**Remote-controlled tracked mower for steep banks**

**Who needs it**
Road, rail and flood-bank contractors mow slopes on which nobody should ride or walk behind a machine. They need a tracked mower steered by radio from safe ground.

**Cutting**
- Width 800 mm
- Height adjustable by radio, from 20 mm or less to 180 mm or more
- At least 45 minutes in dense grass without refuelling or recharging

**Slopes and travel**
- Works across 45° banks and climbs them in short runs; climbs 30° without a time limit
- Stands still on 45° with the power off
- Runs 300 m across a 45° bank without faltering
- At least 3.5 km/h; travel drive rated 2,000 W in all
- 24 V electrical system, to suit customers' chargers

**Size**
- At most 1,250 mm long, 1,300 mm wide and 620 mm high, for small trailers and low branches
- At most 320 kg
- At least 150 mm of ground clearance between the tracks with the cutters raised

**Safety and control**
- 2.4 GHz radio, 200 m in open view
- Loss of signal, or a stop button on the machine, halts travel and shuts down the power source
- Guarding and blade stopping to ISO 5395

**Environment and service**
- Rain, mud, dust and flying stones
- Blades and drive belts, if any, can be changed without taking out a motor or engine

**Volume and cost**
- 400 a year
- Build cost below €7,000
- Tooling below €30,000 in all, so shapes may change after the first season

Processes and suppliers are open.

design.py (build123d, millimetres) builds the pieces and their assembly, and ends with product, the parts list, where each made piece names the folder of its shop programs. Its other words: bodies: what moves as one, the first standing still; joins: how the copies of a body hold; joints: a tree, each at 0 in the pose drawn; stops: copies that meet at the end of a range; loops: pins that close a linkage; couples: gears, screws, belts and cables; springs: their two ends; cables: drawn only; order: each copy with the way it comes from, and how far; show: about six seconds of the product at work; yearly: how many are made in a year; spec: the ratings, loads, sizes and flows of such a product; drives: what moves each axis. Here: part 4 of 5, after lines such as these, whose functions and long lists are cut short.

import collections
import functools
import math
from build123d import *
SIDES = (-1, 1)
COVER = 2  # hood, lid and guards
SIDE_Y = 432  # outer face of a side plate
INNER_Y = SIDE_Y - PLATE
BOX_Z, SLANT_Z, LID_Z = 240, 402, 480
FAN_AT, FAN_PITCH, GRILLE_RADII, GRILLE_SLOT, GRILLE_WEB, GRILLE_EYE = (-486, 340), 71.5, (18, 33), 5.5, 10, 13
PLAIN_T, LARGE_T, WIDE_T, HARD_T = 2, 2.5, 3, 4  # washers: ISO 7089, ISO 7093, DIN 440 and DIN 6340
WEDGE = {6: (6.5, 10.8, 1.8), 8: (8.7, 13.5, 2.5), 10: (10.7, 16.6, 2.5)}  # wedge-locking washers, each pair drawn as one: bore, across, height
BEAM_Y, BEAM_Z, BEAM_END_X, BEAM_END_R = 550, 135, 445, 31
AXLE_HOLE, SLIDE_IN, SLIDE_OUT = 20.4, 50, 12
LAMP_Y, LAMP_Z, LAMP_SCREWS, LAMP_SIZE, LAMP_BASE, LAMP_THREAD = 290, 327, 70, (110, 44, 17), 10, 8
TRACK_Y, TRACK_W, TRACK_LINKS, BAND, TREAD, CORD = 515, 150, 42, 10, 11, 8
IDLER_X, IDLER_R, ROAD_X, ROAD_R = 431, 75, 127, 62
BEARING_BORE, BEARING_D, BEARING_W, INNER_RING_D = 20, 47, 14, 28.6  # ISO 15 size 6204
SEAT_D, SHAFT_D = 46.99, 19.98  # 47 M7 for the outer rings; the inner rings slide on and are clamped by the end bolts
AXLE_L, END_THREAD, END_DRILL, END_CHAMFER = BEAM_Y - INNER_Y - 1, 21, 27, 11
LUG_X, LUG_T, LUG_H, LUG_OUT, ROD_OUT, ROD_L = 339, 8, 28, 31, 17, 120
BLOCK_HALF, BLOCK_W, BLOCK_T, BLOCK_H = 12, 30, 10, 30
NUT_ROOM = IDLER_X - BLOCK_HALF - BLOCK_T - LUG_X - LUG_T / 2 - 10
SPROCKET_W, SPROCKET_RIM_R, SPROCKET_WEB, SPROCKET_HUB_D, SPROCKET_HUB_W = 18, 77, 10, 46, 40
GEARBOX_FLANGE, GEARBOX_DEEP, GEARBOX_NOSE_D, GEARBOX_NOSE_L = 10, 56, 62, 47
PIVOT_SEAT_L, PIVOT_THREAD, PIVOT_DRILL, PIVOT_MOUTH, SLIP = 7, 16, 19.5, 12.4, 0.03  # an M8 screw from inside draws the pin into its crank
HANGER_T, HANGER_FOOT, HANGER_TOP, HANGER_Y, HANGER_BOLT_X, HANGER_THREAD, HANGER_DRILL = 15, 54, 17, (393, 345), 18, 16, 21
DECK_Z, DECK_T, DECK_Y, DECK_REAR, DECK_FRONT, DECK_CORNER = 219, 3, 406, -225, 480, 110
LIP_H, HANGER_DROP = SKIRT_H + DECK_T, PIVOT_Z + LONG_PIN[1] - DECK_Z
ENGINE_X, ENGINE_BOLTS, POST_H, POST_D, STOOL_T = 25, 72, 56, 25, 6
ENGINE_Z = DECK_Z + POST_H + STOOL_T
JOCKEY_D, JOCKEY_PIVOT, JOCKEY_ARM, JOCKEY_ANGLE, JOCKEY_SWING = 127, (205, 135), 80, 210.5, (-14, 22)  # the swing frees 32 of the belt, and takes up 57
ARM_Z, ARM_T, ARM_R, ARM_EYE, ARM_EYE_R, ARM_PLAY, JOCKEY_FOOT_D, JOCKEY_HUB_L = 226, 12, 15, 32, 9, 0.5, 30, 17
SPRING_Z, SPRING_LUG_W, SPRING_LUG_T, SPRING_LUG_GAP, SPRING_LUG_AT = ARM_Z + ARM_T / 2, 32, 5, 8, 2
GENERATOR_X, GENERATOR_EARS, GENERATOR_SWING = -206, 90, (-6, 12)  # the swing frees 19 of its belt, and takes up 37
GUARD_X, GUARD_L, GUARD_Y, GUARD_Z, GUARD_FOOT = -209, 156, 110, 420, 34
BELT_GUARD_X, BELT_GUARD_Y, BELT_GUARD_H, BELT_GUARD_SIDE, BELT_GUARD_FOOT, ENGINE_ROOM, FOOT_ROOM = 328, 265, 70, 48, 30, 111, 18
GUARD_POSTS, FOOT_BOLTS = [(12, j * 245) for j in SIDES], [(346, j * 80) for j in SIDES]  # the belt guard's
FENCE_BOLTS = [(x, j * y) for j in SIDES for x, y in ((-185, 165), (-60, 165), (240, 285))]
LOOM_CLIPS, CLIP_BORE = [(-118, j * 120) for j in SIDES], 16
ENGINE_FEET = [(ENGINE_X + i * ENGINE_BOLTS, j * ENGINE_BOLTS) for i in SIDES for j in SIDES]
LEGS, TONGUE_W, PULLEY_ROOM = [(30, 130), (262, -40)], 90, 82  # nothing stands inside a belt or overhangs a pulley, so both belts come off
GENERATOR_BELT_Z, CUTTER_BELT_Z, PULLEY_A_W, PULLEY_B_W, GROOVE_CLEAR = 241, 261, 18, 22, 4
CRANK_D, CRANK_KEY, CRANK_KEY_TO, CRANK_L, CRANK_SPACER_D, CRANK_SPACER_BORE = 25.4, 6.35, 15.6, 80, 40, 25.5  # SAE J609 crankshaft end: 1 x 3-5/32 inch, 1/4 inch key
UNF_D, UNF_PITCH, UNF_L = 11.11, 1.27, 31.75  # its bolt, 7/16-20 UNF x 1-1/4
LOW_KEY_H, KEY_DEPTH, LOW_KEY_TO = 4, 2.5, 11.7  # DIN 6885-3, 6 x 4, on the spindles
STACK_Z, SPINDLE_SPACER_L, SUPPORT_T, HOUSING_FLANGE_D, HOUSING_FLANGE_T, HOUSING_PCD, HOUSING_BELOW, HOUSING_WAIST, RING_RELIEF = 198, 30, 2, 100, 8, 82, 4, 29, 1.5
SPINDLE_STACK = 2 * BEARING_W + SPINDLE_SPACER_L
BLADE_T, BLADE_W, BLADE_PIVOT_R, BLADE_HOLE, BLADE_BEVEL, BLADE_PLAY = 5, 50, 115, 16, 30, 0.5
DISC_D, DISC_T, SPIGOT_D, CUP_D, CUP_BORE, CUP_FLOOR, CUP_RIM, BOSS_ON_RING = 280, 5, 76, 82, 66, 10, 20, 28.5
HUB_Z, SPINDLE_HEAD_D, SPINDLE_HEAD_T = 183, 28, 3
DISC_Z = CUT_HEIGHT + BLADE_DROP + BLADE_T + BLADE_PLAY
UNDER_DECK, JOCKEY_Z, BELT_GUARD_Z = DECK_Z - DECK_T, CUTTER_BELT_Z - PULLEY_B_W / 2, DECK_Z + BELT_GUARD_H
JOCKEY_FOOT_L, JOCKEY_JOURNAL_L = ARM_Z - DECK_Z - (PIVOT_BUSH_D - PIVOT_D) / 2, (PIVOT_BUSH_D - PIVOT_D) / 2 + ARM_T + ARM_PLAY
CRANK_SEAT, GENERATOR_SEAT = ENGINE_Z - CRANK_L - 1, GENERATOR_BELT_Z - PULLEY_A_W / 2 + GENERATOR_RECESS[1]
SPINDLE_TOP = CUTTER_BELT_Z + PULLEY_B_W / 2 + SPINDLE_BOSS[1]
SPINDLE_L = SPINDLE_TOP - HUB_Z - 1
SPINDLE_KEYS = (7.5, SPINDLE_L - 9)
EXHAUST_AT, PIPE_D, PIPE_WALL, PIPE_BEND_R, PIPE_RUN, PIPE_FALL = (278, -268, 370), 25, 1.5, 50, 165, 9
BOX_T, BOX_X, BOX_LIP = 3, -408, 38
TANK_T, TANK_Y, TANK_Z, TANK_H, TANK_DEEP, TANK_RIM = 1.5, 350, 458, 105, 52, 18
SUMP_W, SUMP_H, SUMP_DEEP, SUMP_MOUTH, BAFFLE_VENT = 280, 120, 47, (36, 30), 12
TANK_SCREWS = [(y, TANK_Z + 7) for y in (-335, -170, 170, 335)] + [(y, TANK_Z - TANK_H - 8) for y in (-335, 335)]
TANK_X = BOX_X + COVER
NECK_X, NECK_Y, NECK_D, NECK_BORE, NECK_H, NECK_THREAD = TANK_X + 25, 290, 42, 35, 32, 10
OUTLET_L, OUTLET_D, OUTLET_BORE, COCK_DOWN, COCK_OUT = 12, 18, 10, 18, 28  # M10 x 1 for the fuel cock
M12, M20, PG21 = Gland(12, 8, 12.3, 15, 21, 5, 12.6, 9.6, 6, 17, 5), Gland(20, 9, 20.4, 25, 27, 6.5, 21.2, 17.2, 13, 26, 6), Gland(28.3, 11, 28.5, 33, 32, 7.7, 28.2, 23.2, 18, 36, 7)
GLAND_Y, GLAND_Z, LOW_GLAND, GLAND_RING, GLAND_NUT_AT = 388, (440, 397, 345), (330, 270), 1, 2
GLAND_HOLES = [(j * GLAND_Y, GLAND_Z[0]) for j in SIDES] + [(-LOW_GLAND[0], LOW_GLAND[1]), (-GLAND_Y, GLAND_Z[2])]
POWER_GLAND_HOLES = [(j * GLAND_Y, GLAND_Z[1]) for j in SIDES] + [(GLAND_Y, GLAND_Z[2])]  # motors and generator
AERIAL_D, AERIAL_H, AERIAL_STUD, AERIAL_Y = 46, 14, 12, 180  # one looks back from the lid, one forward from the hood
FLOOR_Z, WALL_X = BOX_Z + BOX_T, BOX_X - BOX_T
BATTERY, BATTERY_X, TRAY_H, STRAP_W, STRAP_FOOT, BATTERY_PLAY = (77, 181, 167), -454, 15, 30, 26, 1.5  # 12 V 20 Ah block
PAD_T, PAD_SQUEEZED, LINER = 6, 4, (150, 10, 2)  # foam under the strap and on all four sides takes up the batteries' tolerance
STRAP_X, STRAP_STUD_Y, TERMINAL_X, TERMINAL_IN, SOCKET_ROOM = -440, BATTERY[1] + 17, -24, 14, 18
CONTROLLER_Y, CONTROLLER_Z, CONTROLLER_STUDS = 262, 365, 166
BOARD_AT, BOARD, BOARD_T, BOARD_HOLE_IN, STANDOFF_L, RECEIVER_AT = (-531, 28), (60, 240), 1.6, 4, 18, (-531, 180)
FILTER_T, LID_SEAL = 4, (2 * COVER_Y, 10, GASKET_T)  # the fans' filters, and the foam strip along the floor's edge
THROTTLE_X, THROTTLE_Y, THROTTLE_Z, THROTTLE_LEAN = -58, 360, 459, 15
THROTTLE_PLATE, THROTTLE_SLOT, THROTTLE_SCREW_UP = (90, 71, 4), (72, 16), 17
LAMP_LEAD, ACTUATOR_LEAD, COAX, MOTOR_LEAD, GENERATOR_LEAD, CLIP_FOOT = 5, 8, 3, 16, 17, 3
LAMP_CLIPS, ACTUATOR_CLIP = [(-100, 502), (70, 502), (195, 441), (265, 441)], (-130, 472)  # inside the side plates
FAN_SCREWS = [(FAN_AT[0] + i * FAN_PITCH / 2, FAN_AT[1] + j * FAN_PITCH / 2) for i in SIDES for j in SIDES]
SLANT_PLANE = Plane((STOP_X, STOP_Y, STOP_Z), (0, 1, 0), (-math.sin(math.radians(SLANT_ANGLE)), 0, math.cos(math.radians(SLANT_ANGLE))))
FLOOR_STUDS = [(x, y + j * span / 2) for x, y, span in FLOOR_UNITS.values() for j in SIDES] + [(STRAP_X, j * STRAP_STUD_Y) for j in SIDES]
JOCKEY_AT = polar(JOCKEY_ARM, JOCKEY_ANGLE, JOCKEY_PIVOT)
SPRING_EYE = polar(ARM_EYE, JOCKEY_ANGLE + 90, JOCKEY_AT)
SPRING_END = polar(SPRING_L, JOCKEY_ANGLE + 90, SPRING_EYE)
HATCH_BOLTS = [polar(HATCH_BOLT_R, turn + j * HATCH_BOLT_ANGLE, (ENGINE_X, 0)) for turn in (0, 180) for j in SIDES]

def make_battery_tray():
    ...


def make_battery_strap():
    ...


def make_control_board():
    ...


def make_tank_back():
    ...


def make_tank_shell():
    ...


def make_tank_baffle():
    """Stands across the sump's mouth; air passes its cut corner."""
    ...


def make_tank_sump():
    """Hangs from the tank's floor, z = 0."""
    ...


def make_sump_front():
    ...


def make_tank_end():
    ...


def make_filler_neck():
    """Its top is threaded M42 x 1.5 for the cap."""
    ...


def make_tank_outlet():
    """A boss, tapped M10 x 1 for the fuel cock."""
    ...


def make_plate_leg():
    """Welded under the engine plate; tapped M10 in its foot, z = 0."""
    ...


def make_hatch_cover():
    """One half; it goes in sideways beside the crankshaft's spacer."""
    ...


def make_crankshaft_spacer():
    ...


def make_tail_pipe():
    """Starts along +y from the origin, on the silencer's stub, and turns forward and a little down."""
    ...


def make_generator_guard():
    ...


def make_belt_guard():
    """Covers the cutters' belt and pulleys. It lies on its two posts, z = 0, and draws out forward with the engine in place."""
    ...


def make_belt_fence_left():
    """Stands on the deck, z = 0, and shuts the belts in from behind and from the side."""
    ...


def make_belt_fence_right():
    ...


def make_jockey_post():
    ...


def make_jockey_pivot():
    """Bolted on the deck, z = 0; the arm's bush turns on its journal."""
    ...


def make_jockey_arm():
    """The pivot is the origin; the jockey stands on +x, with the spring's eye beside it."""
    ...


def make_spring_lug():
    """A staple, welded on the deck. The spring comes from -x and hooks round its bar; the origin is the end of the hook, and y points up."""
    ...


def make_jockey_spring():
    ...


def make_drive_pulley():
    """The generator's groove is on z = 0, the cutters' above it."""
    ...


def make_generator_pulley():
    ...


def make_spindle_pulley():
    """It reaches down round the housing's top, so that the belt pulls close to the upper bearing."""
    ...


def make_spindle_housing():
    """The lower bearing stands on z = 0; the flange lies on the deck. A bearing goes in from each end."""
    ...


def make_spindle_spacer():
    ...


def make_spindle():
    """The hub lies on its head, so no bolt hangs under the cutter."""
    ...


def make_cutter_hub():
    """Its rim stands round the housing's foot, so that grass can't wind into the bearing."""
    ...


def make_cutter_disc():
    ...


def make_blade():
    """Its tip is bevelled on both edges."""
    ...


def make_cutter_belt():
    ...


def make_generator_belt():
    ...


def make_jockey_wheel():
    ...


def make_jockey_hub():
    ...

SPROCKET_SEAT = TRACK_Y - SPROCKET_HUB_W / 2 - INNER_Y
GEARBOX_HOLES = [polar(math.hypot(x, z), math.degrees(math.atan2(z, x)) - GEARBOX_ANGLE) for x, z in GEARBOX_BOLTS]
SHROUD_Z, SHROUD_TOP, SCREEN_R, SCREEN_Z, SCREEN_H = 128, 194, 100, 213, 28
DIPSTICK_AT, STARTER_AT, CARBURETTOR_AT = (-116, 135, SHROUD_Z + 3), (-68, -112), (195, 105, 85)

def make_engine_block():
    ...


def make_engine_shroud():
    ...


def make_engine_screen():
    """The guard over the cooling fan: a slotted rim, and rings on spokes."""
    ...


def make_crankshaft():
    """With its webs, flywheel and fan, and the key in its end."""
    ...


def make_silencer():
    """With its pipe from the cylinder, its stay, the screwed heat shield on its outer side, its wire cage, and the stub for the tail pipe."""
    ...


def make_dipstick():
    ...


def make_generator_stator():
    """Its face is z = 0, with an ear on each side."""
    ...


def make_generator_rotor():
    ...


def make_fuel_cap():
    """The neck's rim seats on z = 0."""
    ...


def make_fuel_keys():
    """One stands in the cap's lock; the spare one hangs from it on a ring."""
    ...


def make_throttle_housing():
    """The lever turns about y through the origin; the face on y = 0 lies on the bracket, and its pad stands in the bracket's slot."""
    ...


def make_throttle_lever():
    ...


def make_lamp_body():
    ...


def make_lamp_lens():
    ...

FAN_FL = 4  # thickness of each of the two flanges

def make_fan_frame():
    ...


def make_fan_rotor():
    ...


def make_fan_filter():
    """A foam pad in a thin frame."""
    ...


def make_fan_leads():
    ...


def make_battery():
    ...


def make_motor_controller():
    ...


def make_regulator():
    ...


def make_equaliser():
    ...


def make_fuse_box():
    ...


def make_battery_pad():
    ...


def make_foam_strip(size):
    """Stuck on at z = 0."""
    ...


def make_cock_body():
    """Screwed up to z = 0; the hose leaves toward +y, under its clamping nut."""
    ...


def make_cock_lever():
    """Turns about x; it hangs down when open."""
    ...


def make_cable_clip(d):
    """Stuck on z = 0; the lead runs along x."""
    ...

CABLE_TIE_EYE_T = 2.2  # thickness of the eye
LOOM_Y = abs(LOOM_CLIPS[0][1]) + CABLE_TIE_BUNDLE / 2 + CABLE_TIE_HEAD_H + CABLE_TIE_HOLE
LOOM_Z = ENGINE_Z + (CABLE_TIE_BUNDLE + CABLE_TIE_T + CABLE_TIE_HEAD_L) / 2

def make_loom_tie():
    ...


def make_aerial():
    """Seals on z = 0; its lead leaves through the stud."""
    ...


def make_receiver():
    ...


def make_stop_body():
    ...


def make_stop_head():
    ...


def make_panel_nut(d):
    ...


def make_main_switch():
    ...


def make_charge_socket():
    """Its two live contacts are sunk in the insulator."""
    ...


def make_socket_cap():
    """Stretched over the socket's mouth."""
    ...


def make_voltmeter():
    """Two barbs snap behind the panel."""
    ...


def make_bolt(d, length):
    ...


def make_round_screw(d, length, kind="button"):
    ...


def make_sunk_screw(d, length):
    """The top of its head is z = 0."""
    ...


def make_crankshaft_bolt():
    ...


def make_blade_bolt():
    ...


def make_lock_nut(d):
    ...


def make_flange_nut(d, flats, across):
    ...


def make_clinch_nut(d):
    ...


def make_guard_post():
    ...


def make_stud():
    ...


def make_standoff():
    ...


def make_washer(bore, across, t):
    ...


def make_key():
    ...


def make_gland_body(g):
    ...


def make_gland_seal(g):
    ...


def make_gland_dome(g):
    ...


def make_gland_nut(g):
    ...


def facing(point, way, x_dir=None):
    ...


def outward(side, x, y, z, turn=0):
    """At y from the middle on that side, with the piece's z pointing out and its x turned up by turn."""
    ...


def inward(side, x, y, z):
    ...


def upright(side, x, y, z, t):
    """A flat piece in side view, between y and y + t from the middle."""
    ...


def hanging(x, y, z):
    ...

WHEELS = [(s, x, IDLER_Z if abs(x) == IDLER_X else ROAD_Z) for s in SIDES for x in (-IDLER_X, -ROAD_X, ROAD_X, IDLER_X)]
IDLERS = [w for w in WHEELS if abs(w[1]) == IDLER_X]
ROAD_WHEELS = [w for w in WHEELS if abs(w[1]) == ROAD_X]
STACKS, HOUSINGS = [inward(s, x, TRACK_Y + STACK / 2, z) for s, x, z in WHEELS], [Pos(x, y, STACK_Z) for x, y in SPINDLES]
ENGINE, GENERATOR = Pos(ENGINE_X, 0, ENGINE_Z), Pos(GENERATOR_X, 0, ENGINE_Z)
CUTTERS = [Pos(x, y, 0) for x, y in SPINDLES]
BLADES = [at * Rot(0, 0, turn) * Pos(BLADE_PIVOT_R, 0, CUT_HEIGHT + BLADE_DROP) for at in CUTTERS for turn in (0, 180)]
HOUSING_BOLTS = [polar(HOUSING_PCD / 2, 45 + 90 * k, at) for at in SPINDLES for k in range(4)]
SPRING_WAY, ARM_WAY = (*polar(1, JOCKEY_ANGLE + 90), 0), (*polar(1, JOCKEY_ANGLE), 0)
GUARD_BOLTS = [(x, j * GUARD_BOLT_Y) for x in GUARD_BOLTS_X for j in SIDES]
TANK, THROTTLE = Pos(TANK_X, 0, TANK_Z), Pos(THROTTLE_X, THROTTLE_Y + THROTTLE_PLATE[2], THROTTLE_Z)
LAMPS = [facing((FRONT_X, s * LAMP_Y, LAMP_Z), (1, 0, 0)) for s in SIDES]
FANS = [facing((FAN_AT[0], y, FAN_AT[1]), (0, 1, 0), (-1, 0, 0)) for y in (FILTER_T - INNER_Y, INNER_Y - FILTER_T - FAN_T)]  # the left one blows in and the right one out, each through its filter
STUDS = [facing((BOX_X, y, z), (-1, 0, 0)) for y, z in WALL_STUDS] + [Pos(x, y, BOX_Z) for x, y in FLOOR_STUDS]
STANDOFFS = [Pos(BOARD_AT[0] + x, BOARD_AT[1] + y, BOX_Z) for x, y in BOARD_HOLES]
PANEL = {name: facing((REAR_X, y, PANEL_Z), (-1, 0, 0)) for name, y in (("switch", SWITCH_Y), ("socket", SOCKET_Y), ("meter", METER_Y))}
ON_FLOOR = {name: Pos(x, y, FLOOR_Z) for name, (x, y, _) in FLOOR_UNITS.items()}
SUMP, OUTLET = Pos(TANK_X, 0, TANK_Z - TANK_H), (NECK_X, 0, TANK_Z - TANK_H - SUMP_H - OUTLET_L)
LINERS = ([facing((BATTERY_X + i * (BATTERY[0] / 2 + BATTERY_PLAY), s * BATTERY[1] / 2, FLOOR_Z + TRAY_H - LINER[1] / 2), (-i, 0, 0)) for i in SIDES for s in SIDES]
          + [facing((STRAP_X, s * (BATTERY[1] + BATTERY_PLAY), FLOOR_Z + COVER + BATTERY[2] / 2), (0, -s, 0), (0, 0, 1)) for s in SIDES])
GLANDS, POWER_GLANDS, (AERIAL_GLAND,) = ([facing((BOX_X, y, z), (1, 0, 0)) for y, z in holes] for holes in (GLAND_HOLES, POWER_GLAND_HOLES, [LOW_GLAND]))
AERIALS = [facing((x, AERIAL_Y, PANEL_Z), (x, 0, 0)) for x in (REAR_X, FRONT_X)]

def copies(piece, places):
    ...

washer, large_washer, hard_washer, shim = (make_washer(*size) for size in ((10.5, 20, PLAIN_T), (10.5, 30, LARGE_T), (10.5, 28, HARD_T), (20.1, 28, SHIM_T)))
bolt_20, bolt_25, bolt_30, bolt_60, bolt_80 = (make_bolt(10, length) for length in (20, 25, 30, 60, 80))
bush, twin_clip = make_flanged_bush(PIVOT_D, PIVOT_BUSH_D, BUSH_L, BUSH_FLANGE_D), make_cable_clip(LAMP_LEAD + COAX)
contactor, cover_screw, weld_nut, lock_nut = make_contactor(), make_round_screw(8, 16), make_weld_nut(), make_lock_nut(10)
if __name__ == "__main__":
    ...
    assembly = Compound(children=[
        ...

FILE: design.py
        *copies(make_plate_leg(), [Pos(x, y, DECK_Z) for x, y in LEGS]),  # Plate leg
        *copies(make_washer(*WEDGE[10]), [hanging(x, y, UNDER_DECK) for x, y in LEGS]),  # Leg washer
        *copies(bolt_20, [hanging(x, y, UNDER_DECK - WEDGE[10][2]) for x, y in LEGS]),  # Leg bolt
        hanging(*ENGINE_FEET[2], ENGINE_Z - STOOL_T) * bolt_25,  # Engine bolt-1
        hanging(*ENGINE_FEET[3], ENGINE_Z - STOOL_T) * make_sunk_screw(10, 25),  # Engine screw-1
        Pos(GUARD_X, 0, ENGINE_Z) * make_generator_guard(),  # Generator guard-1
        *copies(bolt_25, [hanging(x, y, ENGINE_Z - STOOL_T) for x, y in GUARD_BOLTS[2:]]),  # Guard bolt
        *copies(lock_nut, [Pos(x, y, ENGINE_Z + COVER) for x, y in GUARD_BOLTS]),  # Guard nut
        ENGINE * make_engine_block(),  # Engine block-1
        ENGINE * make_engine_shroud(),  # Engine shroud-1
        ENGINE * Pos(0, 0, SCREEN_Z) * make_engine_screen(),  # Engine screen-1
        ENGINE * make_silencer(),  # Silencer-1
        Pos(*EXHAUST_AT) * make_tail_pipe(),  # Tail pipe-1
        ENGINE * Pos(*DIPSTICK_AT) * make_dipstick(),  # Dipstick-1
        ENGINE * make_crankshaft(),  # Crankshaft-1
        Pos(ENGINE_X, 0, GENERATOR_BELT_Z) * make_drive_pulley(),  # Drive pulley-1
        Pos(ENGINE_X, 0, CRANK_SEAT) * make_crankshaft_spacer(),  # Crankshaft spacer-1
        hanging(ENGINE_X, 0, CRANK_SEAT) * make_washer(11.9, 38, HARD_T),  # Crankshaft washer-1
        hanging(ENGINE_X, 0, CRANK_SEAT - HARD_T) * make_crankshaft_bolt(),  # Crankshaft bolt-1
        *copies(make_hatch_cover(), [Location((ENGINE_X, 0, UNDER_DECK - COVER), (0, 0, turn)) for turn in (0, 180)]),  # Hatch cover
        *copies(make_clinch_nut(6), [Pos(x, y, DECK_Z) for x, y in HATCH_BOLTS]),  # Hatch nut
        *copies(make_round_screw(6, 10), [hanging(x, y, UNDER_DECK - COVER) for x, y in HATCH_BOLTS]),  # Hatch screw
        GENERATOR * make_generator_stator(),  # Generator stator-1
        GENERATOR * make_generator_rotor(),  # Generator rotor-1
        Pos(GENERATOR_X, 0, GENERATOR_BELT_Z) * make_generator_pulley(),  # Generator pulley-1
        *copies(make_washer(9, 28, WIDE_T), [hanging(GENERATOR_X, 0, GENERATOR_SEAT)] + [hanging(GENERATOR_X, j * GENERATOR_EARS, ENGINE_Z - STOOL_T) for j in SIDES]),  # Generator washer
        hanging(GENERATOR_X, 0, GENERATOR_SEAT - WIDE_T) * make_round_screw(8, 20),  # Pulley screw-1
        *copies(make_bolt(8, 20), [hanging(GENERATOR_X, j * GENERATOR_EARS, ENGINE_Z - STOOL_T - WIDE_T) for j in SIDES]),  # Generator bolt
        Pos(0, 0, GENERATOR_BELT_Z) * make_generator_belt(),  # Generator belt-1
        Pos(0, 0, CUTTER_BELT_Z) * make_cutter_belt(),  # Cutter belt-1
        Pos(0, 0, BELT_GUARD_Z) * make_belt_guard(),  # Belt guard-1
        *copies(make_guard_post(), [Pos(x, y, DECK_Z) for x, y in GUARD_POSTS]),  # Guard post
        *copies(make_washer(*WEDGE[6]), [hanging(x, y, UNDER_DECK) for x, y in GUARD_POSTS]),  # Guard post washer
        *copies(make_bolt(6, 12), [hanging(x, y, UNDER_DECK - WEDGE[6][2]) for x, y in GUARD_POSTS] + [Pos(x, y, BELT_GUARD_Z + COVER) for x, y in GUARD_POSTS]),  # Post screw
        Pos(0, 0, DECK_Z) * make_belt_fence_right(),  # Belt fence right-1
        Pos(0, 0, DECK_Z) * make_belt_fence_left(),  # Belt fence left-1
        *copies(make_bolt(6, 16), [Pos(x, y, DECK_Z + COVER) for x, y in FOOT_BOLTS + FENCE_BOLTS]),  # Belt guard bolt
        *copies(make_lock_nut(6), [hanging(x, y, UNDER_DECK) for x, y in FOOT_BOLTS + FENCE_BOLTS]),  # Belt guard nut
        *copies(make_loom_tie(), [facing((LOOM_CLIPS[0][0], s * LOOM_Y, LOOM_Z), (0, s, 0), (0, 0, 1)) for s in SIDES]),  # Loom tie
        *copies(make_bolt(6, 10), [Pos(x, y, ENGINE_Z + CABLE_TIE_EYE_T) for x, y in LOOM_CLIPS]),  # Plate screw
        Pos(*JOCKEY_PIVOT, DECK_Z) * make_jockey_pivot(),  # Jockey pivot-1
        Location((*JOCKEY_PIVOT, ARM_Z), (0, 0, JOCKEY_ANGLE)) * make_jockey_arm(),  # Jockey arm-1
        hanging(*JOCKEY_PIVOT, ARM_Z) * bush,  # Jockey bush-1
        Pos(*JOCKEY_PIVOT, DECK_Z + JOCKEY_FOOT_L + JOCKEY_JOURNAL_L) * large_washer,  # Jockey washer-1
        Pos(*JOCKEY_PIVOT, DECK_Z + JOCKEY_FOOT_L + JOCKEY_JOURNAL_L + LARGE_T) * make_bolt(10, 40),  # Jockey pivot bolt-1
        Pos(*JOCKEY_AT, ARM_Z + ARM_T) * make_jockey_post(),  # Jockey post-1
        Pos(*JOCKEY_AT, JOCKEY_Z) * make_jockey_hub(),  # Jockey hub-1
        Pos(*JOCKEY_AT, JOCKEY_Z) * make_jockey_wheel(),  # Jockey wheel-1
        Pos(*JOCKEY_AT, JOCKEY_Z + JOCKEY_HUB_L) * make_bolt(10, 55),  # Jockey bolt-1
        hanging(*JOCKEY_PIVOT, UNDER_DECK) * lock_nut,  # Jockey nut-1
        facing((*SPRING_EYE, SPRING_Z), SPRING_WAY, (0, 0, 1)) * make_jockey_spring(),  # Jockey spring-1
        facing((*SPRING_END, SPRING_Z), ARM_WAY, SPRING_WAY) * make_spring_lug(),  # Spring lug-1
        *copies(make_spindle_housing(), HOUSINGS),  # Spindle housing
        *copies(make_spindle_spacer(), [at * Pos(0, 0, BEARING_W) for at in HOUSINGS]),  # Spindle spacer
        *copies(make_washer(20.1, 28, SUPPORT_T), [at * Pos(0, 0, SPINDLE_STACK) for at in HOUSINGS]),  # Support washer
        *copies(make_bolt(8, 25), [hanging(x, y, UNDER_DECK) for x, y in HOUSING_BOLTS]),  # Housing bolt
        *copies(make_lock_nut(8), [Pos(x, y, DECK_Z + HOUSING_FLANGE_T) for x, y in HOUSING_BOLTS]),  # Housing nut
        *copies(make_spindle(), [at * Pos(0, 0, HUB_Z) for at in CUTTERS]),  # Spindle
        *copies(make_key(), [at * facing((SHAFT_D / 2 - KEY_DEPTH, 0, HUB_Z + z), (1, 0, 0), (0, 0, 1)) for at in CUTTERS for z in SPINDLE_KEYS]),  # Spindle key
        *copies(make_spindle_pulley(), [at * Pos(0, 0, CUTTER_BELT_Z) for at in CUTTERS]),  # Spindle pulley
        *copies(make_cutter_hub(), [at * Pos(0, 0, HUB_Z) for at in CUTTERS]),  # Cutter hub
        *copies(make_cutter_disc(), [at * Pos(0, 0, DISC_Z) for at in CUTTERS]),  # Cutter disc
        *copies(hard_washer, [at * Pos(0, 0, SPINDLE_TOP) for at in CUTTERS]),  # Spindle washer
        *copies(bolt_20, [at * Pos(0, 0, SPINDLE_TOP + HARD_T) for at in CUTTERS]),  # Spindle bolt
        *copies(make_blade(), BLADES),  # Blade
        *copies(make_blade_bolt(), [at * hanging(0, 0, 0) for at in BLADES]),  # Blade bolt
        *copies(make_lock_nut(12), [at * Pos(0, 0, BLADE_T + BLADE_PLAY + DISC_T) for at in BLADES]),  # Blade nut

        TANK * make_tank_back(),  # Tank back-1
        TANK * make_tank_shell(),  # Tank shell-1
        *copies(make_tank_end(), [upright(s, TANK_X, TANK_Y - TANK_T, TANK_Z, TANK_T) for s in SIDES]),  # Tank end
        Pos(NECK_X, NECK_Y, TANK_Z) * make_filler_neck(),  # Filler neck-1
        facing((TANK_X, 0, TANK_Z), (0, -1, 0)) * make_tank_baffle(),  # Tank baffle-1
        SUMP * make_tank_sump(),  # Tank sump-1
        SUMP * Pos(SUMP_DEEP, 0, 0) * make_sump_front(),  # Sump front-1
        Pos(*OUTLET) * make_tank_outlet(),  # Tank outlet-1
        Pos(*OUTLET) * make_cock_body(),  # Fuel cock body-1
        Pos(*OUTLET) * Pos(0, 0, -COCK_DOWN) * make_cock_lever(),  # Fuel cock lever-1
        Pos(NECK_X, NECK_Y, TANK_Z + NECK_H) * make_fuel_cap(),  # Fuel cap-1
        Pos(NECK_X, NECK_Y, TANK_Z + NECK_H) * make_fuel_keys(),  # Fuel keys-1
        *copies(make_round_screw(5, 8), [facing((TANK_X, y, z), (1, 0, 0)) for y, z in TANK_SCREWS]),  # Tank screw
        *copies(make_clinch_nut(5), [facing((WALL_X, y, z), (-1, 0, 0)) for y, z in TANK_SCREWS]),  # Clinch nut
        THROTTLE * make_throttle_housing(),  # Throttle housing-1
        THROTTLE * Rot(0, THROTTLE_LEAN, 0) * make_throttle_lever(),  # Throttle lever-1
        facing((THROTTLE_X, THROTTLE_Y, THROTTLE_Z + THROTTLE_SCREW_UP + 1), (0, -1, 0)) * make_round_screw(6, 12),  # Throttle screw-1
        *copies(make_lamp_body(), LAMPS),  # Lamp body
        *copies(make_lamp_lens(), LAMPS),  # Lamp lens
        *copies(make_round_screw(5, 8), [at * hanging(i * LAMP_SCREWS / 2, 0, -COVER) for at in LAMPS for i in SIDES]),  # Lamp screw
        *copies(make_flange_nut(5, 8, 11.8), [at * Pos(0, 0, BOX_T + COVER) for at in STUDS[:-2]] + [at * Pos(0, 0, BOX_T + 2 * COVER) for at in STUDS[-2:]]),  # Flange nut
        *copies(make_stud(), STUDS),  # Stud
        *copies(make_gland_body(M20), GLANDS),  # Gland body
        *copies(make_gland_seal(M20), GLANDS),  # Gland seal
        *copies(make_gland_dome(M20), GLANDS),  # Gland dome
        *copies(make_gland_nut(M20), [at * Pos(0, 0, GLAND_NUT_AT - BOX_T) for at in GLANDS]),  # Gland nut
        *copies(make_gland_body(PG21), POWER_GLANDS),  # Power gland body
        *copies(make_gland_seal(PG21), POWER_GLANDS),  # Power gland seal
        *copies(make_gland_dome(PG21), POWER_GLANDS),  # Power gland dome
        *copies(make_gland_nut(PG21), [at * Pos(0, 0, GLAND_NUT_AT - BOX_T) for at in POWER_GLANDS]),  # Power gland nut
        AERIAL_GLAND * make_gland_body(M12),  # Aerial gland body-1
        AERIAL_GLAND * make_gland_seal(M12),  # Aerial gland seal-1
        AERIAL_GLAND * make_gland_dome(M12),  # Aerial gland dome-1
        AERIAL_GLAND * Pos(0, 0, GLAND_NUT_AT - BOX_T) * make_gland_nut(M12),  # Aerial gland nut-1
        *copies(make_aerial(), AERIALS),  # Aerial
        *copies(make_panel_nut(AERIAL_STUD), [at * hanging(0, 0, -COVER) for at in AERIALS]),  # Aerial nut
        *copies(make_cable_clip(LAMP_LEAD), [inward(-1, x, INNER_Y, z) for x, z in LAMP_CLIPS]),  # Lamp lead clip
        *copies(twin_clip, [inward(1, x, INNER_Y, z) for x, z in LAMP_CLIPS]),  # Twin lead clip
        *copies(make_cable_clip(ACTUATOR_LEAD), [inward(s, ACTUATOR_CLIP[0], INNER_Y, ACTUATOR_CLIP[1]) for s in SIDES]),  # Actuator lead clip
        *copies(make_fan_frame(), FANS),  # Fan frame
        *copies(make_fan_rotor(), FANS),  # Fan rotor
        *copies(make_fan_leads(), FANS),  # Fan leads
        *copies(make_fan_filter(), [inward(s, FAN_AT[0], INNER_Y, FAN_AT[1]) for s in SIDES]),  # Fan filter
        *copies(make_round_screw(4, 20, "pan"), [outward(s, x, SIDE_Y, z) for s in SIDES for x, z in FAN_SCREWS]),  # Fan screw
        *copies(make_lock_nut(4), [inward(s, x, INNER_Y - FAN_FL - FILTER_T, z) for s in SIDES for x, z in FAN_SCREWS]),  # Fan nut
        Pos(BATTERY_X, 0, FLOOR_Z) * make_battery_tray(),  # Battery tray-1
        *copies(make_battery(), [Pos(BATTERY_X, s * BATTERY[1] / 2, FLOOR_Z + COVER) for s in SIDES]),  # Battery
        Pos(STRAP_X, 0, FLOOR_Z + COVER) * make_battery_strap(),  # Battery strap-1
        Pos(STRAP_X, 0, FLOOR_Z + COVER + BATTERY[2] + PAD_SQUEEZED) * make_battery_pad(),  # Battery pad-1
        *copies(make_foam_strip(LINER), LINERS),  # Battery liner
        *copies(make_motor_controller(), [facing((WALL_X, s * CONTROLLER_Y, CONTROLLER_Z), (-1, 0, 0)) for s in SIDES]),  # Motor controller
        ON_FLOOR["fuse"] * make_fuse_box(),  # Fuse box-1
        ON_FLOOR["contactor"] * contactor,  # Contactor-1
        ON_FLOOR["solenoid"] * contactor,  # Starter solenoid-1
        ON_FLOOR["regulator"] * make_regulator(),  # Regulator-1
        ON_FLOOR["equaliser"] * make_equaliser(),  # Equaliser-1
        *copies(make_standoff(), STANDOFFS),  # Standoff
        Pos(*BOARD_AT, BOX_Z + STANDOFF_L) * make_control_board(),  # Control board-1
        *copies(make_round_screw(3, 6, "pan"), [at * Pos(0, 0, STANDOFF_L + BOARD_T) for at in STANDOFFS]),  # Board screw
        Pos(*RECEIVER_AT, FLOOR_Z) * make_receiver(),  # Receiver-1
        SLANT_PLANE.location * make_stop_body(),  # Stop button body-1
        SLANT_PLANE.location * make_stop_head(),  # Stop button head-1
        SLANT_PLANE.location * hanging(0, 0, -COVER) * make_panel_nut(22),  # Stop button nut-1

        PANEL["switch"] * make_main_switch(),  # Main switch-1
        PANEL["socket"] * make_charge_socket(),  # Charging socket-1
        PANEL["socket"] * make_socket_cap(),  # Socket cap-1
        *copies(make_panel_nut(20), [PANEL[name] * hanging(0, 0, -COVER) for name in ("switch", "socket")]),  # Panel nut
        PANEL["meter"] * make_voltmeter(),  # Voltmeter-1
    ])


# ================================================================ product
ORANGE, GREY, BLACK, ZINC = "#e8541c paint", "#5c6468 paint", "black paint", "zinc steel"
S235, S355, C45, STAINLESS, IRON = "mild steel S235", "structural steel S355", "steel C45", "stainless steel 304", "ductile iron"
HAND = ("right", "left")
WHEEL_NAMES = [f"{hand} {wheel}" for hand in HAND for wheel in ("rear idler", "rear road wheel", "front road wheel", "front idler")]
CRANK_NAMES = [f"{hand} {end} crank" for hand in HAND for end in ("rear", "front")]
X, Y, Z, BACK, RIGHT, BELOW = (1, 0, 0), (0, 1, 0), (0, 0, 1), (-1, 0, 0), (0, -1, 0), (0, 0, -1)


def of(piece, *numbers):
    return [f"{piece}-{n}" for n in numbers]


def first(piece, count, after=0):
    return of(piece, *range(after + 1, after + count + 1))


def each(number, *pieces):
    return [f"{piece}-{number}" for piece in pieces]


def thread(d, pitch, start, end, male=False):
    return {"male": male, "d": d, "pitch": pitch, "from": start, "to": end}


def made(material, finish, *names, **more):
    return {name: {"folder": name.lower().replace(" ", "_"), "material": material, "finish": finish, **more} for name in names}


def standard(name, *pieces, finish=ZINC):
    return {piece: {"bought": name, "finish": finish} for piece in pieces}


def unit(name, *parts):
    """parts: (piece, material, finish, grams, threads ...)"""
    return {piece: {"bought": name, "material": material, "finish": finish, "grams": grams, **({"threads": threads} if threads else {})} for piece, material, finish, grams, *threads in parts}


def end_thread(length):
    return thread(10, 1.5, (0, 0, length), (0, 0, length - END_THREAD))


def gland(name, prefix, g, pitch, grams):
    """The seal is drawn open, and with one hole also where it grips two leads"""
    return unit(name, (prefix + " body", "pa6", "black plastic", 3 * grams, thread(g.d, pitch, (0, 0, GLAND_RING), (0, 0, GLAND_RING - g.length), True)), (prefix + " seal", "rubber NBR", "black rubber", grams),
                (prefix + " dome", "pa6", "black plastic", 1.5 * grams), (prefix + " nut", "pa6", "black plastic", grams, thread(g.d, pitch, (0, 0, -GLAND_NUT_AT), (0, 0, -GLAND_NUT_AT - g.nut_t))))


def case_threads(side):
    return [thread(10, 1.5, (x, -side * y, 0), (x, -side * y, -GEARBOX_FLANGE - 6)) for x, y in GEARBOX_HOLES[:3]]


STUD_FOOT, GENERATOR_END = SPROCKET_SEAT + SPROCKET_HUB_W - 1, GENERATOR_SEAT + 1 - ENGINE_Z
pieces = {
    **made(S235, ORANGE, "Side plate right", "Side plate left", "Track beam", "Rib", "Short rib", "Tension lug", "Doubler", "Cross tube", "Front member", "Rear box", "Pivot boss", "Actuator anchor",
           "Anchor gusset", "Throttle bracket", "Hood", "Lid", "Generator guard"),
    **made(S355, GREY, "Drag bar", "Rod fork", "Fork cheek", "Bell crank right", "Bell crank left", "Hanger pin"),
    **made(S235, GREY, "Deck top", "Deck skirt", "Deck stiffener", "Spring lug", "Hatch cover", "Belt guard", "Belt fence right", "Belt fence left", "Curtain strip"),
    **made(S235, GREY, "Engine plate", threads=[thread(6, 1, (x, y, 0), (x, y, STOOL_T)) for x, y in LOOM_CLIPS]),
    **made(S235, GREY, "Plate leg", threads=[thread(10, 1.5, (0, 0, 0), (0, 0, END_THREAD))]),
    **made(S235, ZINC, "Deck hanger", threads=[thread(8, 1.25, (i * HANGER_BOLT_X, -HANGER_DROP, HANGER_T / 2), (i * HANGER_BOLT_X, HANGER_THREAD - HANGER_DROP, HANGER_T / 2)) for i in SIDES]),
    **made(S235, ZINC, "Jockey arm", threads=[thread(10, 1.5, (JOCKEY_ARM, 0, 0), (JOCKEY_ARM, 0, ARM_T))]),
    **made("spring steel", ZINC, "Jockey spring"),
    **made(S235, BLACK, "Cutter hub", "Cutter disc"),
    **made(S235, ZINC, "Inner sleeve", "Outer sleeve", "Bearing spacer", "Spindle spacer", "Crankshaft spacer", "Anchor spacer", "Engine post", "Jockey post", "Battery tray", "Battery strap"),
    **made(S235, "blackened steel", "Drive pulley", "Generator pulley", "Spindle pulley"),
    **made(S235, "blackened steel", "Tension block", threads=[thread(10, 1.5, (BLOCK_HALF, 0, ROD_OUT), (BLOCK_HALF + BLOCK_T, 0, ROD_OUT))]),
    **made(C45, ZINC, "Bar pin", "Eye sleeve", "Jockey pivot"),
    **made(C45, ZINC, "Pivot pin", threads=[thread(8, 1.25, (0, 0, -PIVOT_SEAT_L), (0, 0, PIVOT_THREAD - PIVOT_SEAT_L))]),
    **made(C45, ZINC, "Axle", threads=[end_thread(AXLE_L)]),
    **made(C45, "blackened steel", "Spindle", threads=[end_thread(SPINDLE_L)]),
    **made(IRON, ZINC, "Idler", "Road wheel"),
    **made(IRON, BLACK, "Sprocket"),
    **made("aluminium 6061-T6", "aluminium", "Spindle housing"),
    **made("alloy steel 42CrMo4", "blackened steel", "Blade"),
    **made(STAINLESS, "stainless steel", "Tail pipe", "Exhaust shield"),
    **made(STAINLESS, "polished stainless steel", "Tank back", "Tank shell", "Tank end", "Tank baffle", "Tank sump", "Sump front"),
    **made(STAINLESS, "polished stainless steel", "Tank outlet", threads=[thread(OUTLET_BORE, 1, (0, 0, 0), (0, 0, OUTLET_L))]),
    **made(STAINLESS, "polished stainless steel", "Filler neck", threads=[thread(NECK_D, 1.5, (0, 0, NECK_H - NECK_THREAD), (0, 0, NECK_H), True)]),
    **made("rubber NR", "black rubber", "Curtain"),
    **made("foam", "black rubber", "Hood gasket", "Lid gasket", "Top gasket"),  # self-adhesive closed-cell EPDM
    **made("FR4", "green", "Control board"),
    **unit("endless rubber track 150 wide, 42 links, with steel cords and core bars", ("Track", "rubber", "black rubber", 15000)),
    **unit("brushless DC motor 24 V 1000 W 3000 rpm with Hall sensors, 12 N m spring brake and 28:1 spur gearbox",
           ("Gearbox case right", "cast aluminium", "dark grey paint", 2400, *case_threads(-1)), ("Gearbox case left", "cast aluminium", "dark grey paint", 2400, *case_threads(1)),
           ("Output shaft", "steel", "steel", 1550, thread(12, 1.75, (0, 0, STUD_FOOT), (0, 0, STUD_FOOT + 21), True)), ("Output bearing", "steel", "steel", 130), ("Output seal", "rubber NBR", "black rubber", 12),
           ("Cluster gear", "steel", "steel", 1100), ("Motor housing", "cast aluminium", "#34373b paint", 1300), ("Motor stator", "steel and copper", "copper", 2400), ("Motor bearing", "steel", "steel", 25),
           ("Motor rotor", "steel and magnets", "steel", 1450), ("Motor brake", "steel", "zinc steel", 1350), ("Motor cowl", "pa6", "black plastic", 170), ("Motor boot", "rubber", "black rubber", 6)),
    **unit("electric linear actuator 24 V, 3000 N, 8 mm/s, stroke 85, self-locking, IP65, with end switches and two Hall sensors",
           ("Actuator housing", "aluminium and zinc", "black paint", 950), ("Actuator tube", "aluminium", "aluminium", 170), ("Actuator wiper", "pa6", "black plastic", 2), ("Actuator rod", "stainless steel", "stainless steel", 300)),
    **unit("four-stroke petrol motor, vertical-shaft engine 452 cc, 16 hp at 3600 rpm, 12 V electric start, fuel pump, normally closed 12 V fuel solenoid, SAE J609 shaft 25.4 x 80",
           ("Engine block", "cast aluminium", "#2a2c2e paint", 19500, *[thread(10, 1.5, (i * ENGINE_BOLTS, j * ENGINE_BOLTS, 0), (i * ENGINE_BOLTS, j * ENGINE_BOLTS, 26)) for i in SIDES for j in SIDES]),
           ("Engine shroud", "pp", "#383d45 plastic", 1500), ("Engine screen", "pp", "black plastic", 120), ("Silencer", "steel", "black paint", 2200), ("Dipstick", "pa6", "yellow plastic", 30),
           ("Crankshaft", "forged steel", "steel", 9650, thread(UNF_D, UNF_PITCH, (0, 0, -CRANK_L), (0, 0, UNF_L - CRANK_L)))),
    **unit("permanent-magnet generator 28 V 2500 W, shaft 19 mm",
           ("Generator stator", "aluminium and copper", "aluminium", 4700, *[thread(8, 1.25, (0, j * GENERATOR_EARS, 0), (0, j * GENERATOR_EARS, 14)) for j in SIDES]),
           ("Generator rotor", "steel and magnets", "steel", 2300, thread(8, 1.25, (0, 0, GENERATOR_END), (0, 0, GENERATOR_END + 22)))),
    **unit("flat idler pulley 127 mm with sealed ball bearing, bore 10", ("Jockey wheel", "steel", ZINC, 480), ("Jockey hub", "steel", "steel", 70)),
    **unit("V-belt B, 17 x 11, inside length 1400, aramid cord", ("Cutter belt", "rubber", "black rubber", 240)),
    **unit("V-belt A, 13 x 8, inside length 750, aramid cord", ("Generator belt", "rubber", "black rubber", 85)),
    **unit("throttle control with friction lever, brass M6 insert and Bowden cable",
           ("Throttle housing", "pa6", "black plastic", 70, thread(6, 1, (0, 0, THROTTLE_SCREW_UP + 1), (0, 9, THROTTLE_SCREW_UP + 1))), ("Throttle lever", "pa6", "black plastic", 30)),
    **unit("locking fuel cap M42 x 1.5 with two-way vent (10 kPa relief), roll-over valve and two keys", ("Fuel cap", "zinc alloy", "#3f7fae paint", 140, thread(NECK_D, 1.5, (0, 0, -8), (0, 0, 0))), ("Fuel keys", "steel", "nickel", 14)),
    **unit("fuel cock M10 x 1 with strainer and clamping nut for 8 mm hose", ("Fuel cock body", "brass", "brass", 60, thread(10, 1, (0, 0, 0), (0, 0, 9), True)), ("Fuel cock lever", "brass", "nickel", 12)),
    **unit("LED headlamp 24 V 9 W with sealed 2-pin socket", ("Lamp body", "cast aluminium", ORANGE, 140, *[thread(5, 0.8, (i * LAMP_SCREWS / 2, 0, 0), (i * LAMP_SCREWS / 2, 0, LAMP_THREAD)) for i in SIDES]),
           ("Lamp lens", "pc", "white plastic", 30)),
    **unit("axial fan 80 x 80 x 25, 24 V, 64 m3/h", ("Fan frame", "pbt, glass-filled", "black plastic", 43.5),
           ("Fan rotor", "pbt, glass-filled, on a steel ring magnet", "dark grey plastic", 30), ("Fan leads", "copper wire in pvc", "red and black plastic", 0.18)),
    **unit("sealed lead-acid battery 12 V 20 Ah", ("Battery", "abs and lead", "black plastic", 6000)),
    **unit("brushless motor controller 24 V, 50 A, 110 A peak, with brake output", ("Motor controller", "aluminium", "aluminium", 750)),
    **unit("three-phase rectifier and charge regulator 28 V 100 A", ("Regulator", "aluminium", "aluminium", 600)),
    **unit("DC contactor 24 V 200 A", ("Contactor", "steel and copper", ZINC, 380)),
    **unit("starter solenoid 24 V coil, 150 A", ("Starter solenoid", "steel and copper", "brass", 300)),
    **unit("battery equaliser for two 12 V blocks in series, 5 A", ("Equaliser", "abs", "black plastic", 130)),
    **unit("fuse box 32 V with MEGA fuses of 200 and 150 A and blade fuses of 10, 10 and 20 A", ("Fuse box", "pa6 and copper", "black plastic", 220)),  # the rubber boots on all live studs aren't drawn
    **unit("fan filter 80 mm, open-cell foam, 45 ppi", ("Fan filter", "open-cell foam in a pp frame", "black plastic", 8)),
    **unit("self-adhesive EPDM foam strip 30 x 6", ("Battery pad", "foam", "black rubber", 8)),
    **unit("self-adhesive EPDM foam strip 10 x 2", ("Battery liner", "foam", "black rubber", 0.5), ("Lid seal", "foam", "black rubber", 3)),
    **unit("radio receiver 2.4 GHz, 8 channels, 5 V, with fail-safe and two aerial inputs", ("Receiver", "abs", "black plastic", 25)),
    **unit("screw-mount puck aerial 2.4 GHz, 46 x 14, IP67, M12 stud, with coaxial lead", ("Aerial", "abs", "black plastic", 35, thread(AERIAL_STUD, 1, (0, 0, -1), (0, 0, -AERIAL_STUD), True)),
           ("Aerial nut", "brass", "nickel", 4, thread(AERIAL_STUD, 1, (0, 0, 0), (0, 0, 4)))),
    **unit("latching emergency stop button 22 mm, low 29 mm head, 2 NC, 24 V 3 A", ("Stop button body", "pa6", "black plastic", 35, thread(22, 1.5, (0, 0, -1), (0, 0, -13), True)),
           ("Stop button head", "pa6", "#a0141e plastic", 8), ("Stop button nut", "pa6", "grey plastic", 4, thread(22, 1.5, (0, 0, 0), (0, 0, 4)))),
    **unit("round rocker switch 20 mm, 24 V 10 A", ("Main switch", "pa6", "black plastic", 10, thread(20, 1, (0, 0, -1), (0, 0, -10), True))),  # its rocker is drawn as part of it
    **unit("GX20 panel socket with 2 sunk female contacts, 10 A", ("Charging socket", "zinc alloy", "nickel", 20, thread(20, 1, (0, 0, -1), (0, 0, -10), True))),
    **unit("rubber sealing cap for a GX20 socket", ("Socket cap", "rubber", "black rubber", 2)),
    **unit("panel nut M20 x 1", ("Panel nut", "brass", "nickel", 6, thread(20, 1, (0, 0, 0), (0, 0, 4)))),
    **unit("snap-in panel voltmeter 5 to 30 V", ("Voltmeter", "abs", "black plastic", 20)),
    **gland("cable gland M12 x 1.5, cable 2.5 to 6 mm, nylon, IP68", "Aerial gland", M12, 1.5, 0.6),
    **gland("cable gland M20 x 1.5, cable 7 to 13 mm, nylon, IP68", "Gland", M20, 1.5, 2),
    **gland("cable gland PG21, cable 13 to 18 mm, nylon, IP68", "Power gland", PG21, 1.588, 4),
    **unit("self-adhesive cable clip for 5 mm, nylon", ("Lamp lead clip", "pa6", "black plastic", 1)),
    **unit("self-adhesive cable clip for 8 mm, nylon", *[(name, "pa6", "black plastic", 1.2) for name in ("Actuator lead clip", "Twin lead clip")]),
    **unit("nylon cable tie 7.6 wide with M6 screw eye, 540 N, drawn round a 16 mm bundle", ("Loom tie", "pa6", "black plastic", 2)),
    **unit("flanged composite bush 16 x 18 x 12, flange 24", *[(name, "steel with bronze and PTFE lining", "tin-plated steel", 6) for name in ("Pivot bush", "Jockey bush")]),
    **unit("flanged composite bush 20 x 23 x 16.5, flange 30", ("Hanger bush", "steel with bronze and PTFE lining", "tin-plated steel", 15)),
    **unit("wrapped composite bush 12 x 14 x 10", ("Bar bush", "steel with bronze and PTFE lining", "tin-plated steel", 3)),
    **unit("bore circlip DIN 472 47 x 1.75, groove 49.5 x 1.85", ("Bore circlip", "spring steel", "blackened steel", 6.5)),
    **unit("shaft circlip DIN 471 12 x 1, groove 11.5 x 1.1", ("Shaft circlip", "spring steel", "blackened steel", 0.5)),
    **unit("shaft circlip DIN 471 20 x 1.2, groove 19 x 1.3", ("Hanger circlip", "spring steel", "blackened steel", 1.3)),
    **unit("shim ring DIN 988 20 x 28 x 1", *[(name, "steel", "steel", 2.4) for name in ("Axle shim", "Hanger shim")]),
    **unit("support washer DIN 988 S 20 x 28 x 2", ("Support washer", "hardened steel", "steel", 4.7)),
    **unit("low parallel key DIN 6885-3 A 6 x 4 x 14, steel C45", ("Spindle key", C45, "steel", 2.4)),
    **unit("large or penny washer ISO7093 M10, 30 x 2.5, zinc steel", ("Jockey washer", "mild steel", ZINC, 12)),
    **unit("hardened washer DIN 6340 M10, 28 x 4", ("Spindle washer", "hardened steel", "blackened steel", 16)),
    **unit("hardened washer DIN 6340 M10, 28 x 4, zinc flake", ("Outer axle washer", "hardened steel", ZINC, 16)),
    **unit("washer DIN 440 M8, 28 x 3", ("Generator washer", "mild steel", ZINC, 13)),
    **unit("thick washer DIN 7349 M12, 30 x 6", ("Sprocket washer", "mild steel", ZINC, 27)),
    **unit("thick washer DIN 7349 M6, 17 x 3", ("Shield washer", "stainless steel", "stainless steel", 4.6)),
    **unit("pair of wedge-locking washers M10, 16.6 x 2.5, zinc flake", ("Leg washer", "hardened steel", ZINC, 2.5)),
    **unit("pair of wedge-locking washers M8, 13.5 x 2.5, zinc flake", ("Hanger washer", "hardened steel", ZINC, 1.6)),
    **unit("pair of wedge-locking washers M6, 10.8 x 1.8, zinc flake", ("Guard post washer", "hardened steel", ZINC, 0.8)),
    **unit("countersunk socket screw DIN 7991 M10 x 25, head 20, class 10.9", ("Engine screw", "steel, class 10.9", ZINC, 18, thread(10, 1.5, (0, 0, -5), (0, 0, -25), True))),
    **unit("hardened washer 7/16 inch, 38 x 4", ("Crankshaft washer", "hardened steel", ZINC, 32)),
    **unit("hexagon bolt 7/16-20 UNF x 1-1/4, grade 8", ("Crankshaft bolt", "steel, grade 8", ZINC, 35, thread(UNF_D, UNF_PITCH, (0, 0, 0), (0, 0, -UNF_L), True))),
    **unit(f"hexagon spacer M6 x {BELT_GUARD_H}, tapped at both ends", ("Guard post", "steel", ZINC, 40, thread(6, 1, (0, 0, 0), (0, 0, 16)), thread(6, 1, (0, 0, BELT_GUARD_H), (0, 0, BELT_GUARD_H - 16)))),
    **unit("serrated flange nut M6, class 8, zinc plated, DIN 6923", ("Shield nut", "steel, class 8", ZINC, 3.3, thread(6, 1, (0, 0, 0), (0, 0, 6)))),
    **unit("serrated flange nut M10, class 8, zinc plated, DIN 6923", ("Tension nut", "steel, class 8", ZINC, 13, thread(10, 1.5, (0, 0, 0), (0, 0, 10)))),
    **unit("serrated flange nut M5, class 8, zinc plated, DIN 6923", ("Flange nut", "steel, class 8", ZINC, 2, thread(5, 0.8, (0, 0, 0), (0, 0, 5)))),
    **unit("hexagon weld nut DIN 929 M8", ("Weld nut", "mild steel", ORANGE, 6, thread(8, 1.25, (0, 0, 0), (0, 0, 6.5)))),
    **unit("mower blade bolt M12 with 16 mm shoulder, class 10.9", ("Blade bolt", "steel, class 10.9", "blackened steel", 38, thread(12, 1.75, (0, 0, -BLADE_T - BLADE_PLAY), (0, 0, -BLADE_T - BLADE_PLAY - 20), True))),
    **unit("sealed ball bearing 6204-2RS, 20 x 47 x 14", ("Bearing inner ring", "bearing steel", "steel", 32), ("Bearing outer ring", "bearing steel", "steel", 74)),
    **standard("ISO4017 M10x20", "Outer axle bolt", "Gearbox bolt", "Spindle bolt", finish="blackened steel"),
    **standard("ISO4017 M10x20", "Leg bolt"),
    **standard("ISO4017 M10x25", "Guard bolt", "Engine bolt"),
    **standard("ISO4017 M10x25", "Block screw", finish="blackened steel"),
    **standard("ISO4017 M10x30", "Gearbox through bolt", finish="blackened steel"),
    **standard("ISO4017 M10x40", "Jockey pivot bolt"),
    **standard("ISO4017 M10x55", "Jockey bolt"),
    **standard("ISO4017 M10x60", "Fork bolt", finish="blackened steel"),
    **standard("ISO4017 M10x70", "Anchor bolt", finish="blackened steel"),
    **standard("ISO4017 M10x80", "Post bolt"),
    **standard("ISO4017 M8x20", "Generator bolt"),
    **standard("ISO4017 M8x25", "Housing bolt"),
    **standard("ISO4017 M6x20", "Curtain bolt"),
    **standard("ISO4017 M6x16", "Belt guard bolt"),
    **standard("ISO4017 M6x12", "Post screw"),
    **standard("ISO4017 M6x10", "Plate screw"),
    **standard("ISO4762 M8x20", "Hanger bolt"),
    **standard("ISO10642 M8x16", "Pivot screw"),
    **standard("ISO7380 M8x20", "Pulley screw"),
    **standard("ISO7380 M8x16", "Cover screw", finish="stainless steel"),  # this and the other screws that come out for service have a DIN 267-28 locking patch
    **standard("ISO7380 M6x20", "Shield screw", finish="stainless steel"),
    **standard("ISO7380 M6x12", "Throttle screw", finish="blackened steel"),
    **standard("ISO7380 M6x10", "Hatch screw"),
    **standard("ISO7380 M5x8", "Tank screw", "Lamp screw", finish="stainless steel"),
    **standard("ISO7045 M4x20", "Fan screw"),
    **standard("ISO7045 M3x6", "Board screw"),
    **standard(f"ROD M10x{ROD_L}", "Tension rod", finish="blackened steel"),
    **standard("ISO7040 M12", "Sprocket nut", "Blade nut"),
    **standard("ISO7040 M10", "Gearbox nut", "Eye nut", "Guard nut", "Jockey nut"),
    **standard("ISO7040 M8", "Housing nut"),
    **standard("ISO7040 M6", "Curtain nut", "Belt guard nut"),
    **standard("ISO10511 M4", "Fan nut"),
    **standard("ISO7089 M10", "Gearbox washer", "Eye washer"),
    **standard("CLINCH M6", "Hatch nut"),
    **standard("CLINCH M5", "Clinch nut"),
    **standard("STUD M5x15", "Stud"),
    **standard(f"STANDOFF M3x{STANDOFF_L}", "Standoff"),
}
for piece in ("Cutter belt", "Generator belt", "Bore circlip", "Shaft circlip", "Hanger circlip"):
    pieces[piece]["flexible"] = True

bodies, joints, joins, couples, loops, drives, stops, order = {"frame": ["Side plate right-1"]}, [], [], [], [], [], [], []
ENGINE_PARTS = each(1, "Engine block", "Engine shroud", "Engine screen", "Silencer", "Dipstick")


def joint(name, on, parts, at, axis, kind="hinge", **more):
    bodies[name] = parts
    joints.append({"name": name, "type": kind, "on": on, "moves": name, "at": at, "axis": axis, **more})


def join(kind, host, *parts):
    joins.extend([part, host, kind] for part in parts)


def locked(host, *screws):
    """Thread-locker."""
    join("glue", host, *screws)


def put(parts, way=None, travel=40):
    """way: the side that the parts come from, or their moves from their place outward."""
    how = {} if way is None else {"path": way} if isinstance(way, list) else {"from": way, "travel": travel}
    return {"put": [parts] if isinstance(parts, str) else parts, **how}


def aside(name, steps, *way):
    return [{"group": name, "steps": steps}, put("@" + name, *way)]


def rings(number):
    return each(number, "Bearing inner ring", "Bearing outer ring")


def bearing_stack(n, host, way):
    """Two bearings, their spacer and the circlip go into the host's bore."""
    join("press", host, *first("Bearing outer ring", 2, 2 * n - 2))
    join("snap", host, f"Bore circlip-{n}")
    return [put(rings(2 * n - 1), way, 50), put(f"Bearing spacer-{n}", way, 40), put(rings(2 * n), way, 30), put(f"Bore circlip-{n}", way, 15)]


# ---- the chassis, MIG welded in a fixture
CLINCHED = [put(first("Stud", 4), X, 20), put(first("Stud", len(FLOOR_STUDS), 4) + first("Standoff", len(STANDOFFS)), BELOW, 20), put(first("Clinch nut", len(TANK_SCREWS)), BACK, 10)]  # masked for coating
for k, (s, hand) in enumerate(zip(SIDES, HAND)):
    plate, beam, out, within = f"Side plate {hand}-1", f"Track beam-{k + 1}", (0, s, 0), (0, -s, 0)
    ribs, lugs, bosses = first("Rib", 6, 6 * k) + first("Short rib", 2, 2 * k), first("Tension lug", 2, 2 * k), first("Pivot boss", 2, 2 * k)
    anchor, gusset, doubler = each(k + 1, "Actuator anchor", "Anchor gusset", "Doubler")
    bracket = ["Throttle bracket-1"] * k
    join("weld", plate, beam, *ribs, *bosses, anchor, gusset, *bracket, doubler, "Front member-1", "Rear box-1")
    join("weld", doubler, *first("Cross tube", 2))
    join("weld", beam, *ribs, *lugs)
    join("weld", anchor, gusset)
    order += aside(f"{hand} side", [put(plate), put(beam, out), put(ribs, out, 130), put(lugs, out), put(bosses + [anchor, doubler], within), put([gusset] + bracket, within)], out, 40)
    if not k:
        join("weld", "Rear box-1", *first("Weld nut", 4, 16))
        order += [put(first("Cross tube", 2) + ["Front member-1"], Y), *aside("rear box", [put("Rear box-1"), put(first("Weld nut", 4, 16), BELOW, 20), *CLINCHED], Y, 40)]
join("press", "Rear box-1", *first("Stud", len(STUDS)), *first("Standoff", len(STANDOFFS)), *first("Clinch nut", len(TANK_SCREWS)))
for prefix, holes in (("Aerial gland", [LOW_GLAND]), ("Gland", GLAND_HOLES), ("Power gland", POWER_GLAND_HOLES)):
    order += [put(each(n, prefix + " body", prefix + " seal", prefix + " dome"), [(15, 0, 0), (0, -y / 2, 0), (0, 0, 300)]) for n, (y, _) in enumerate(holes, 1)] + [put(first(prefix + " nut", len(holes)), BACK, 15)]
order += [*aside("shield", [put("Exhaust shield-1"), put(first("Shield screw", 2), BELOW, 25), put(first("Shield washer", 2), Z, 20)], BELOW, 70), put(first("Shield nut", 2), Z, 15)]

# ---- tank, TIG welded
join("weld", "Tank shell-1", *each(1, "Tank back", "Filler neck", "Tank baffle", "Tank sump", "Sump front"), *first("Tank end", 2))
join("weld", "Tank back-1", "Tank sump-1", *first("Tank end", 2))
join("weld", "Tank sump-1", *each(1, "Sump front", "Tank outlet"))
order += aside("tank", [put("Tank shell-1"), put("Filler neck-1", Z, 20), put("Tank baffle-1", BACK, 60), put("Tank sump-1", BELOW, 20), put("Sump front-1", X, 20), put("Tank outlet-1", BELOW, 20),
                        put("Tank back-1", BACK, 20), put("Tank end-1", RIGHT, 20), put("Tank end-2", Y, 20)], Z, 310)
join("glue", "Tank outlet-1", "Fuel cock body-1")  # thread sealant
joint("fuel cock", "frame", ["Fuel cock lever-1"], (*OUTLET[:2], OUTLET[2] - COCK_DOWN), BACK, range=[0, 90], holds_by=["Fuel cock lever-1", "Fuel cock body-1"])
order += [put(first("Tank screw", len(TANK_SCREWS)), X, 70), put(each(1, "Fuel cock body", "Fuel cock lever"), BELOW, 60)]

# ---- wheels and tensioners
TURNS = 360 / 1.5  # degrees of an M10 nut to the millimetre
for n, (name, (s, x, z)) in enumerate(zip(WHEEL_NAMES, WHEELS), 1):
    out, within, idler = (0, s, 0), (0, -s, 0), abs(x) == IDLER_X
    m = (IDLERS if idler else ROAD_WHEELS).index((s, x, z)) + 1
    wheel, carrier = f"{'Idler' if idler else 'Road wheel'}-{m}", name + " slide" if idler else "frame"
    order += aside(name, [put(wheel), *bearing_stack(n, wheel, within), put(f"Inner sleeve-{n}", within, 15), put(f"Outer sleeve-{n}", out, 15)], BELOW, 160)
    order += [put(f"Axle shim-{n}", BELOW, 50), put(f"Axle-{n}", within, 130)]
    if idler:
        block, rod, screw = each(m, "Tension block", "Tension rod", "Block screw")
        inboard, lug_at = (-math.copysign(1, x), 0, 0), (math.copysign(LUG_X, x), s * (BEAM_Y + ROD_OUT), z)
        push_nut, lock_nut = first("Tension nut", 2, 2 * m - 2)[::int(inboard[0])]
        # The slot goes on outward by SLIDE_OUT for a track that has stretched; the range ends where a new one is tight
        joint(carrier, "frame", [*each(n, "Axle", "Inner sleeve", "Outer sleeve", "Bearing spacer", "Axle shim"), *first("Bearing inner ring", 2, 2 * n - 2), block, rod, screw],
              (x, s * TRACK_Y, z), inboard, "slide", range=[0, SLIDE_IN], after={name + " push nut": -SLIDE_IN * TURNS}, holds_by=[push_nut, f"Tension lug-{m}"])
        joint(name + " push nut", carrier, [push_nut], lug_at, inboard, "screw", pitch=1.5, range=[-NUT_ROOM * TURNS, 0])
        joint(name + " lock nut", carrier, [lock_nut], lug_at, inboard, "screw", pitch=1.5, range=[0, (ROD_L - NUT_ROOM - 27) * TURNS], comes_out=True)
        stops += [{"joint": carrier, "at": 0, "between": [lock_nut, f"Tension lug-{m}"]}, {"joint": carrier, "at": SLIDE_IN, "between": [push_nut, f"Tension lug-{m}"]},
                  {"joint": name + " push nut", "at": -NUT_ROOM * TURNS, "between": [push_nut, block]}]
        locked(block, rod)
        order += aside(name + " tensioner", [put(block), put(rod, inboard, 20), put(push_nut, inboard, 80), put(lock_nut, inboard, 80)], out, 40) + [put(screw, out, 30)]
    else:
        locked(f"Axle-{n}", f"Outer axle bolt-{m}")
        order += [put(f"Outer axle washer-{m}", out, 10), put(f"Outer axle bolt-{m}", out, 25)]
    joint(name, carrier, [wheel, f"Bore circlip-{n}", *first("Bearing outer ring", 2, 2 * n - 2)], (x, s * TRACK_Y, z), Y)
    couples.append({"follows": name, "drive": name.split()[0] + " sprocket", "between": [wheel, f"Sprocket-{(s + 3) // 2}"], "belt": f"Track-{(s + 3) // 2}"})
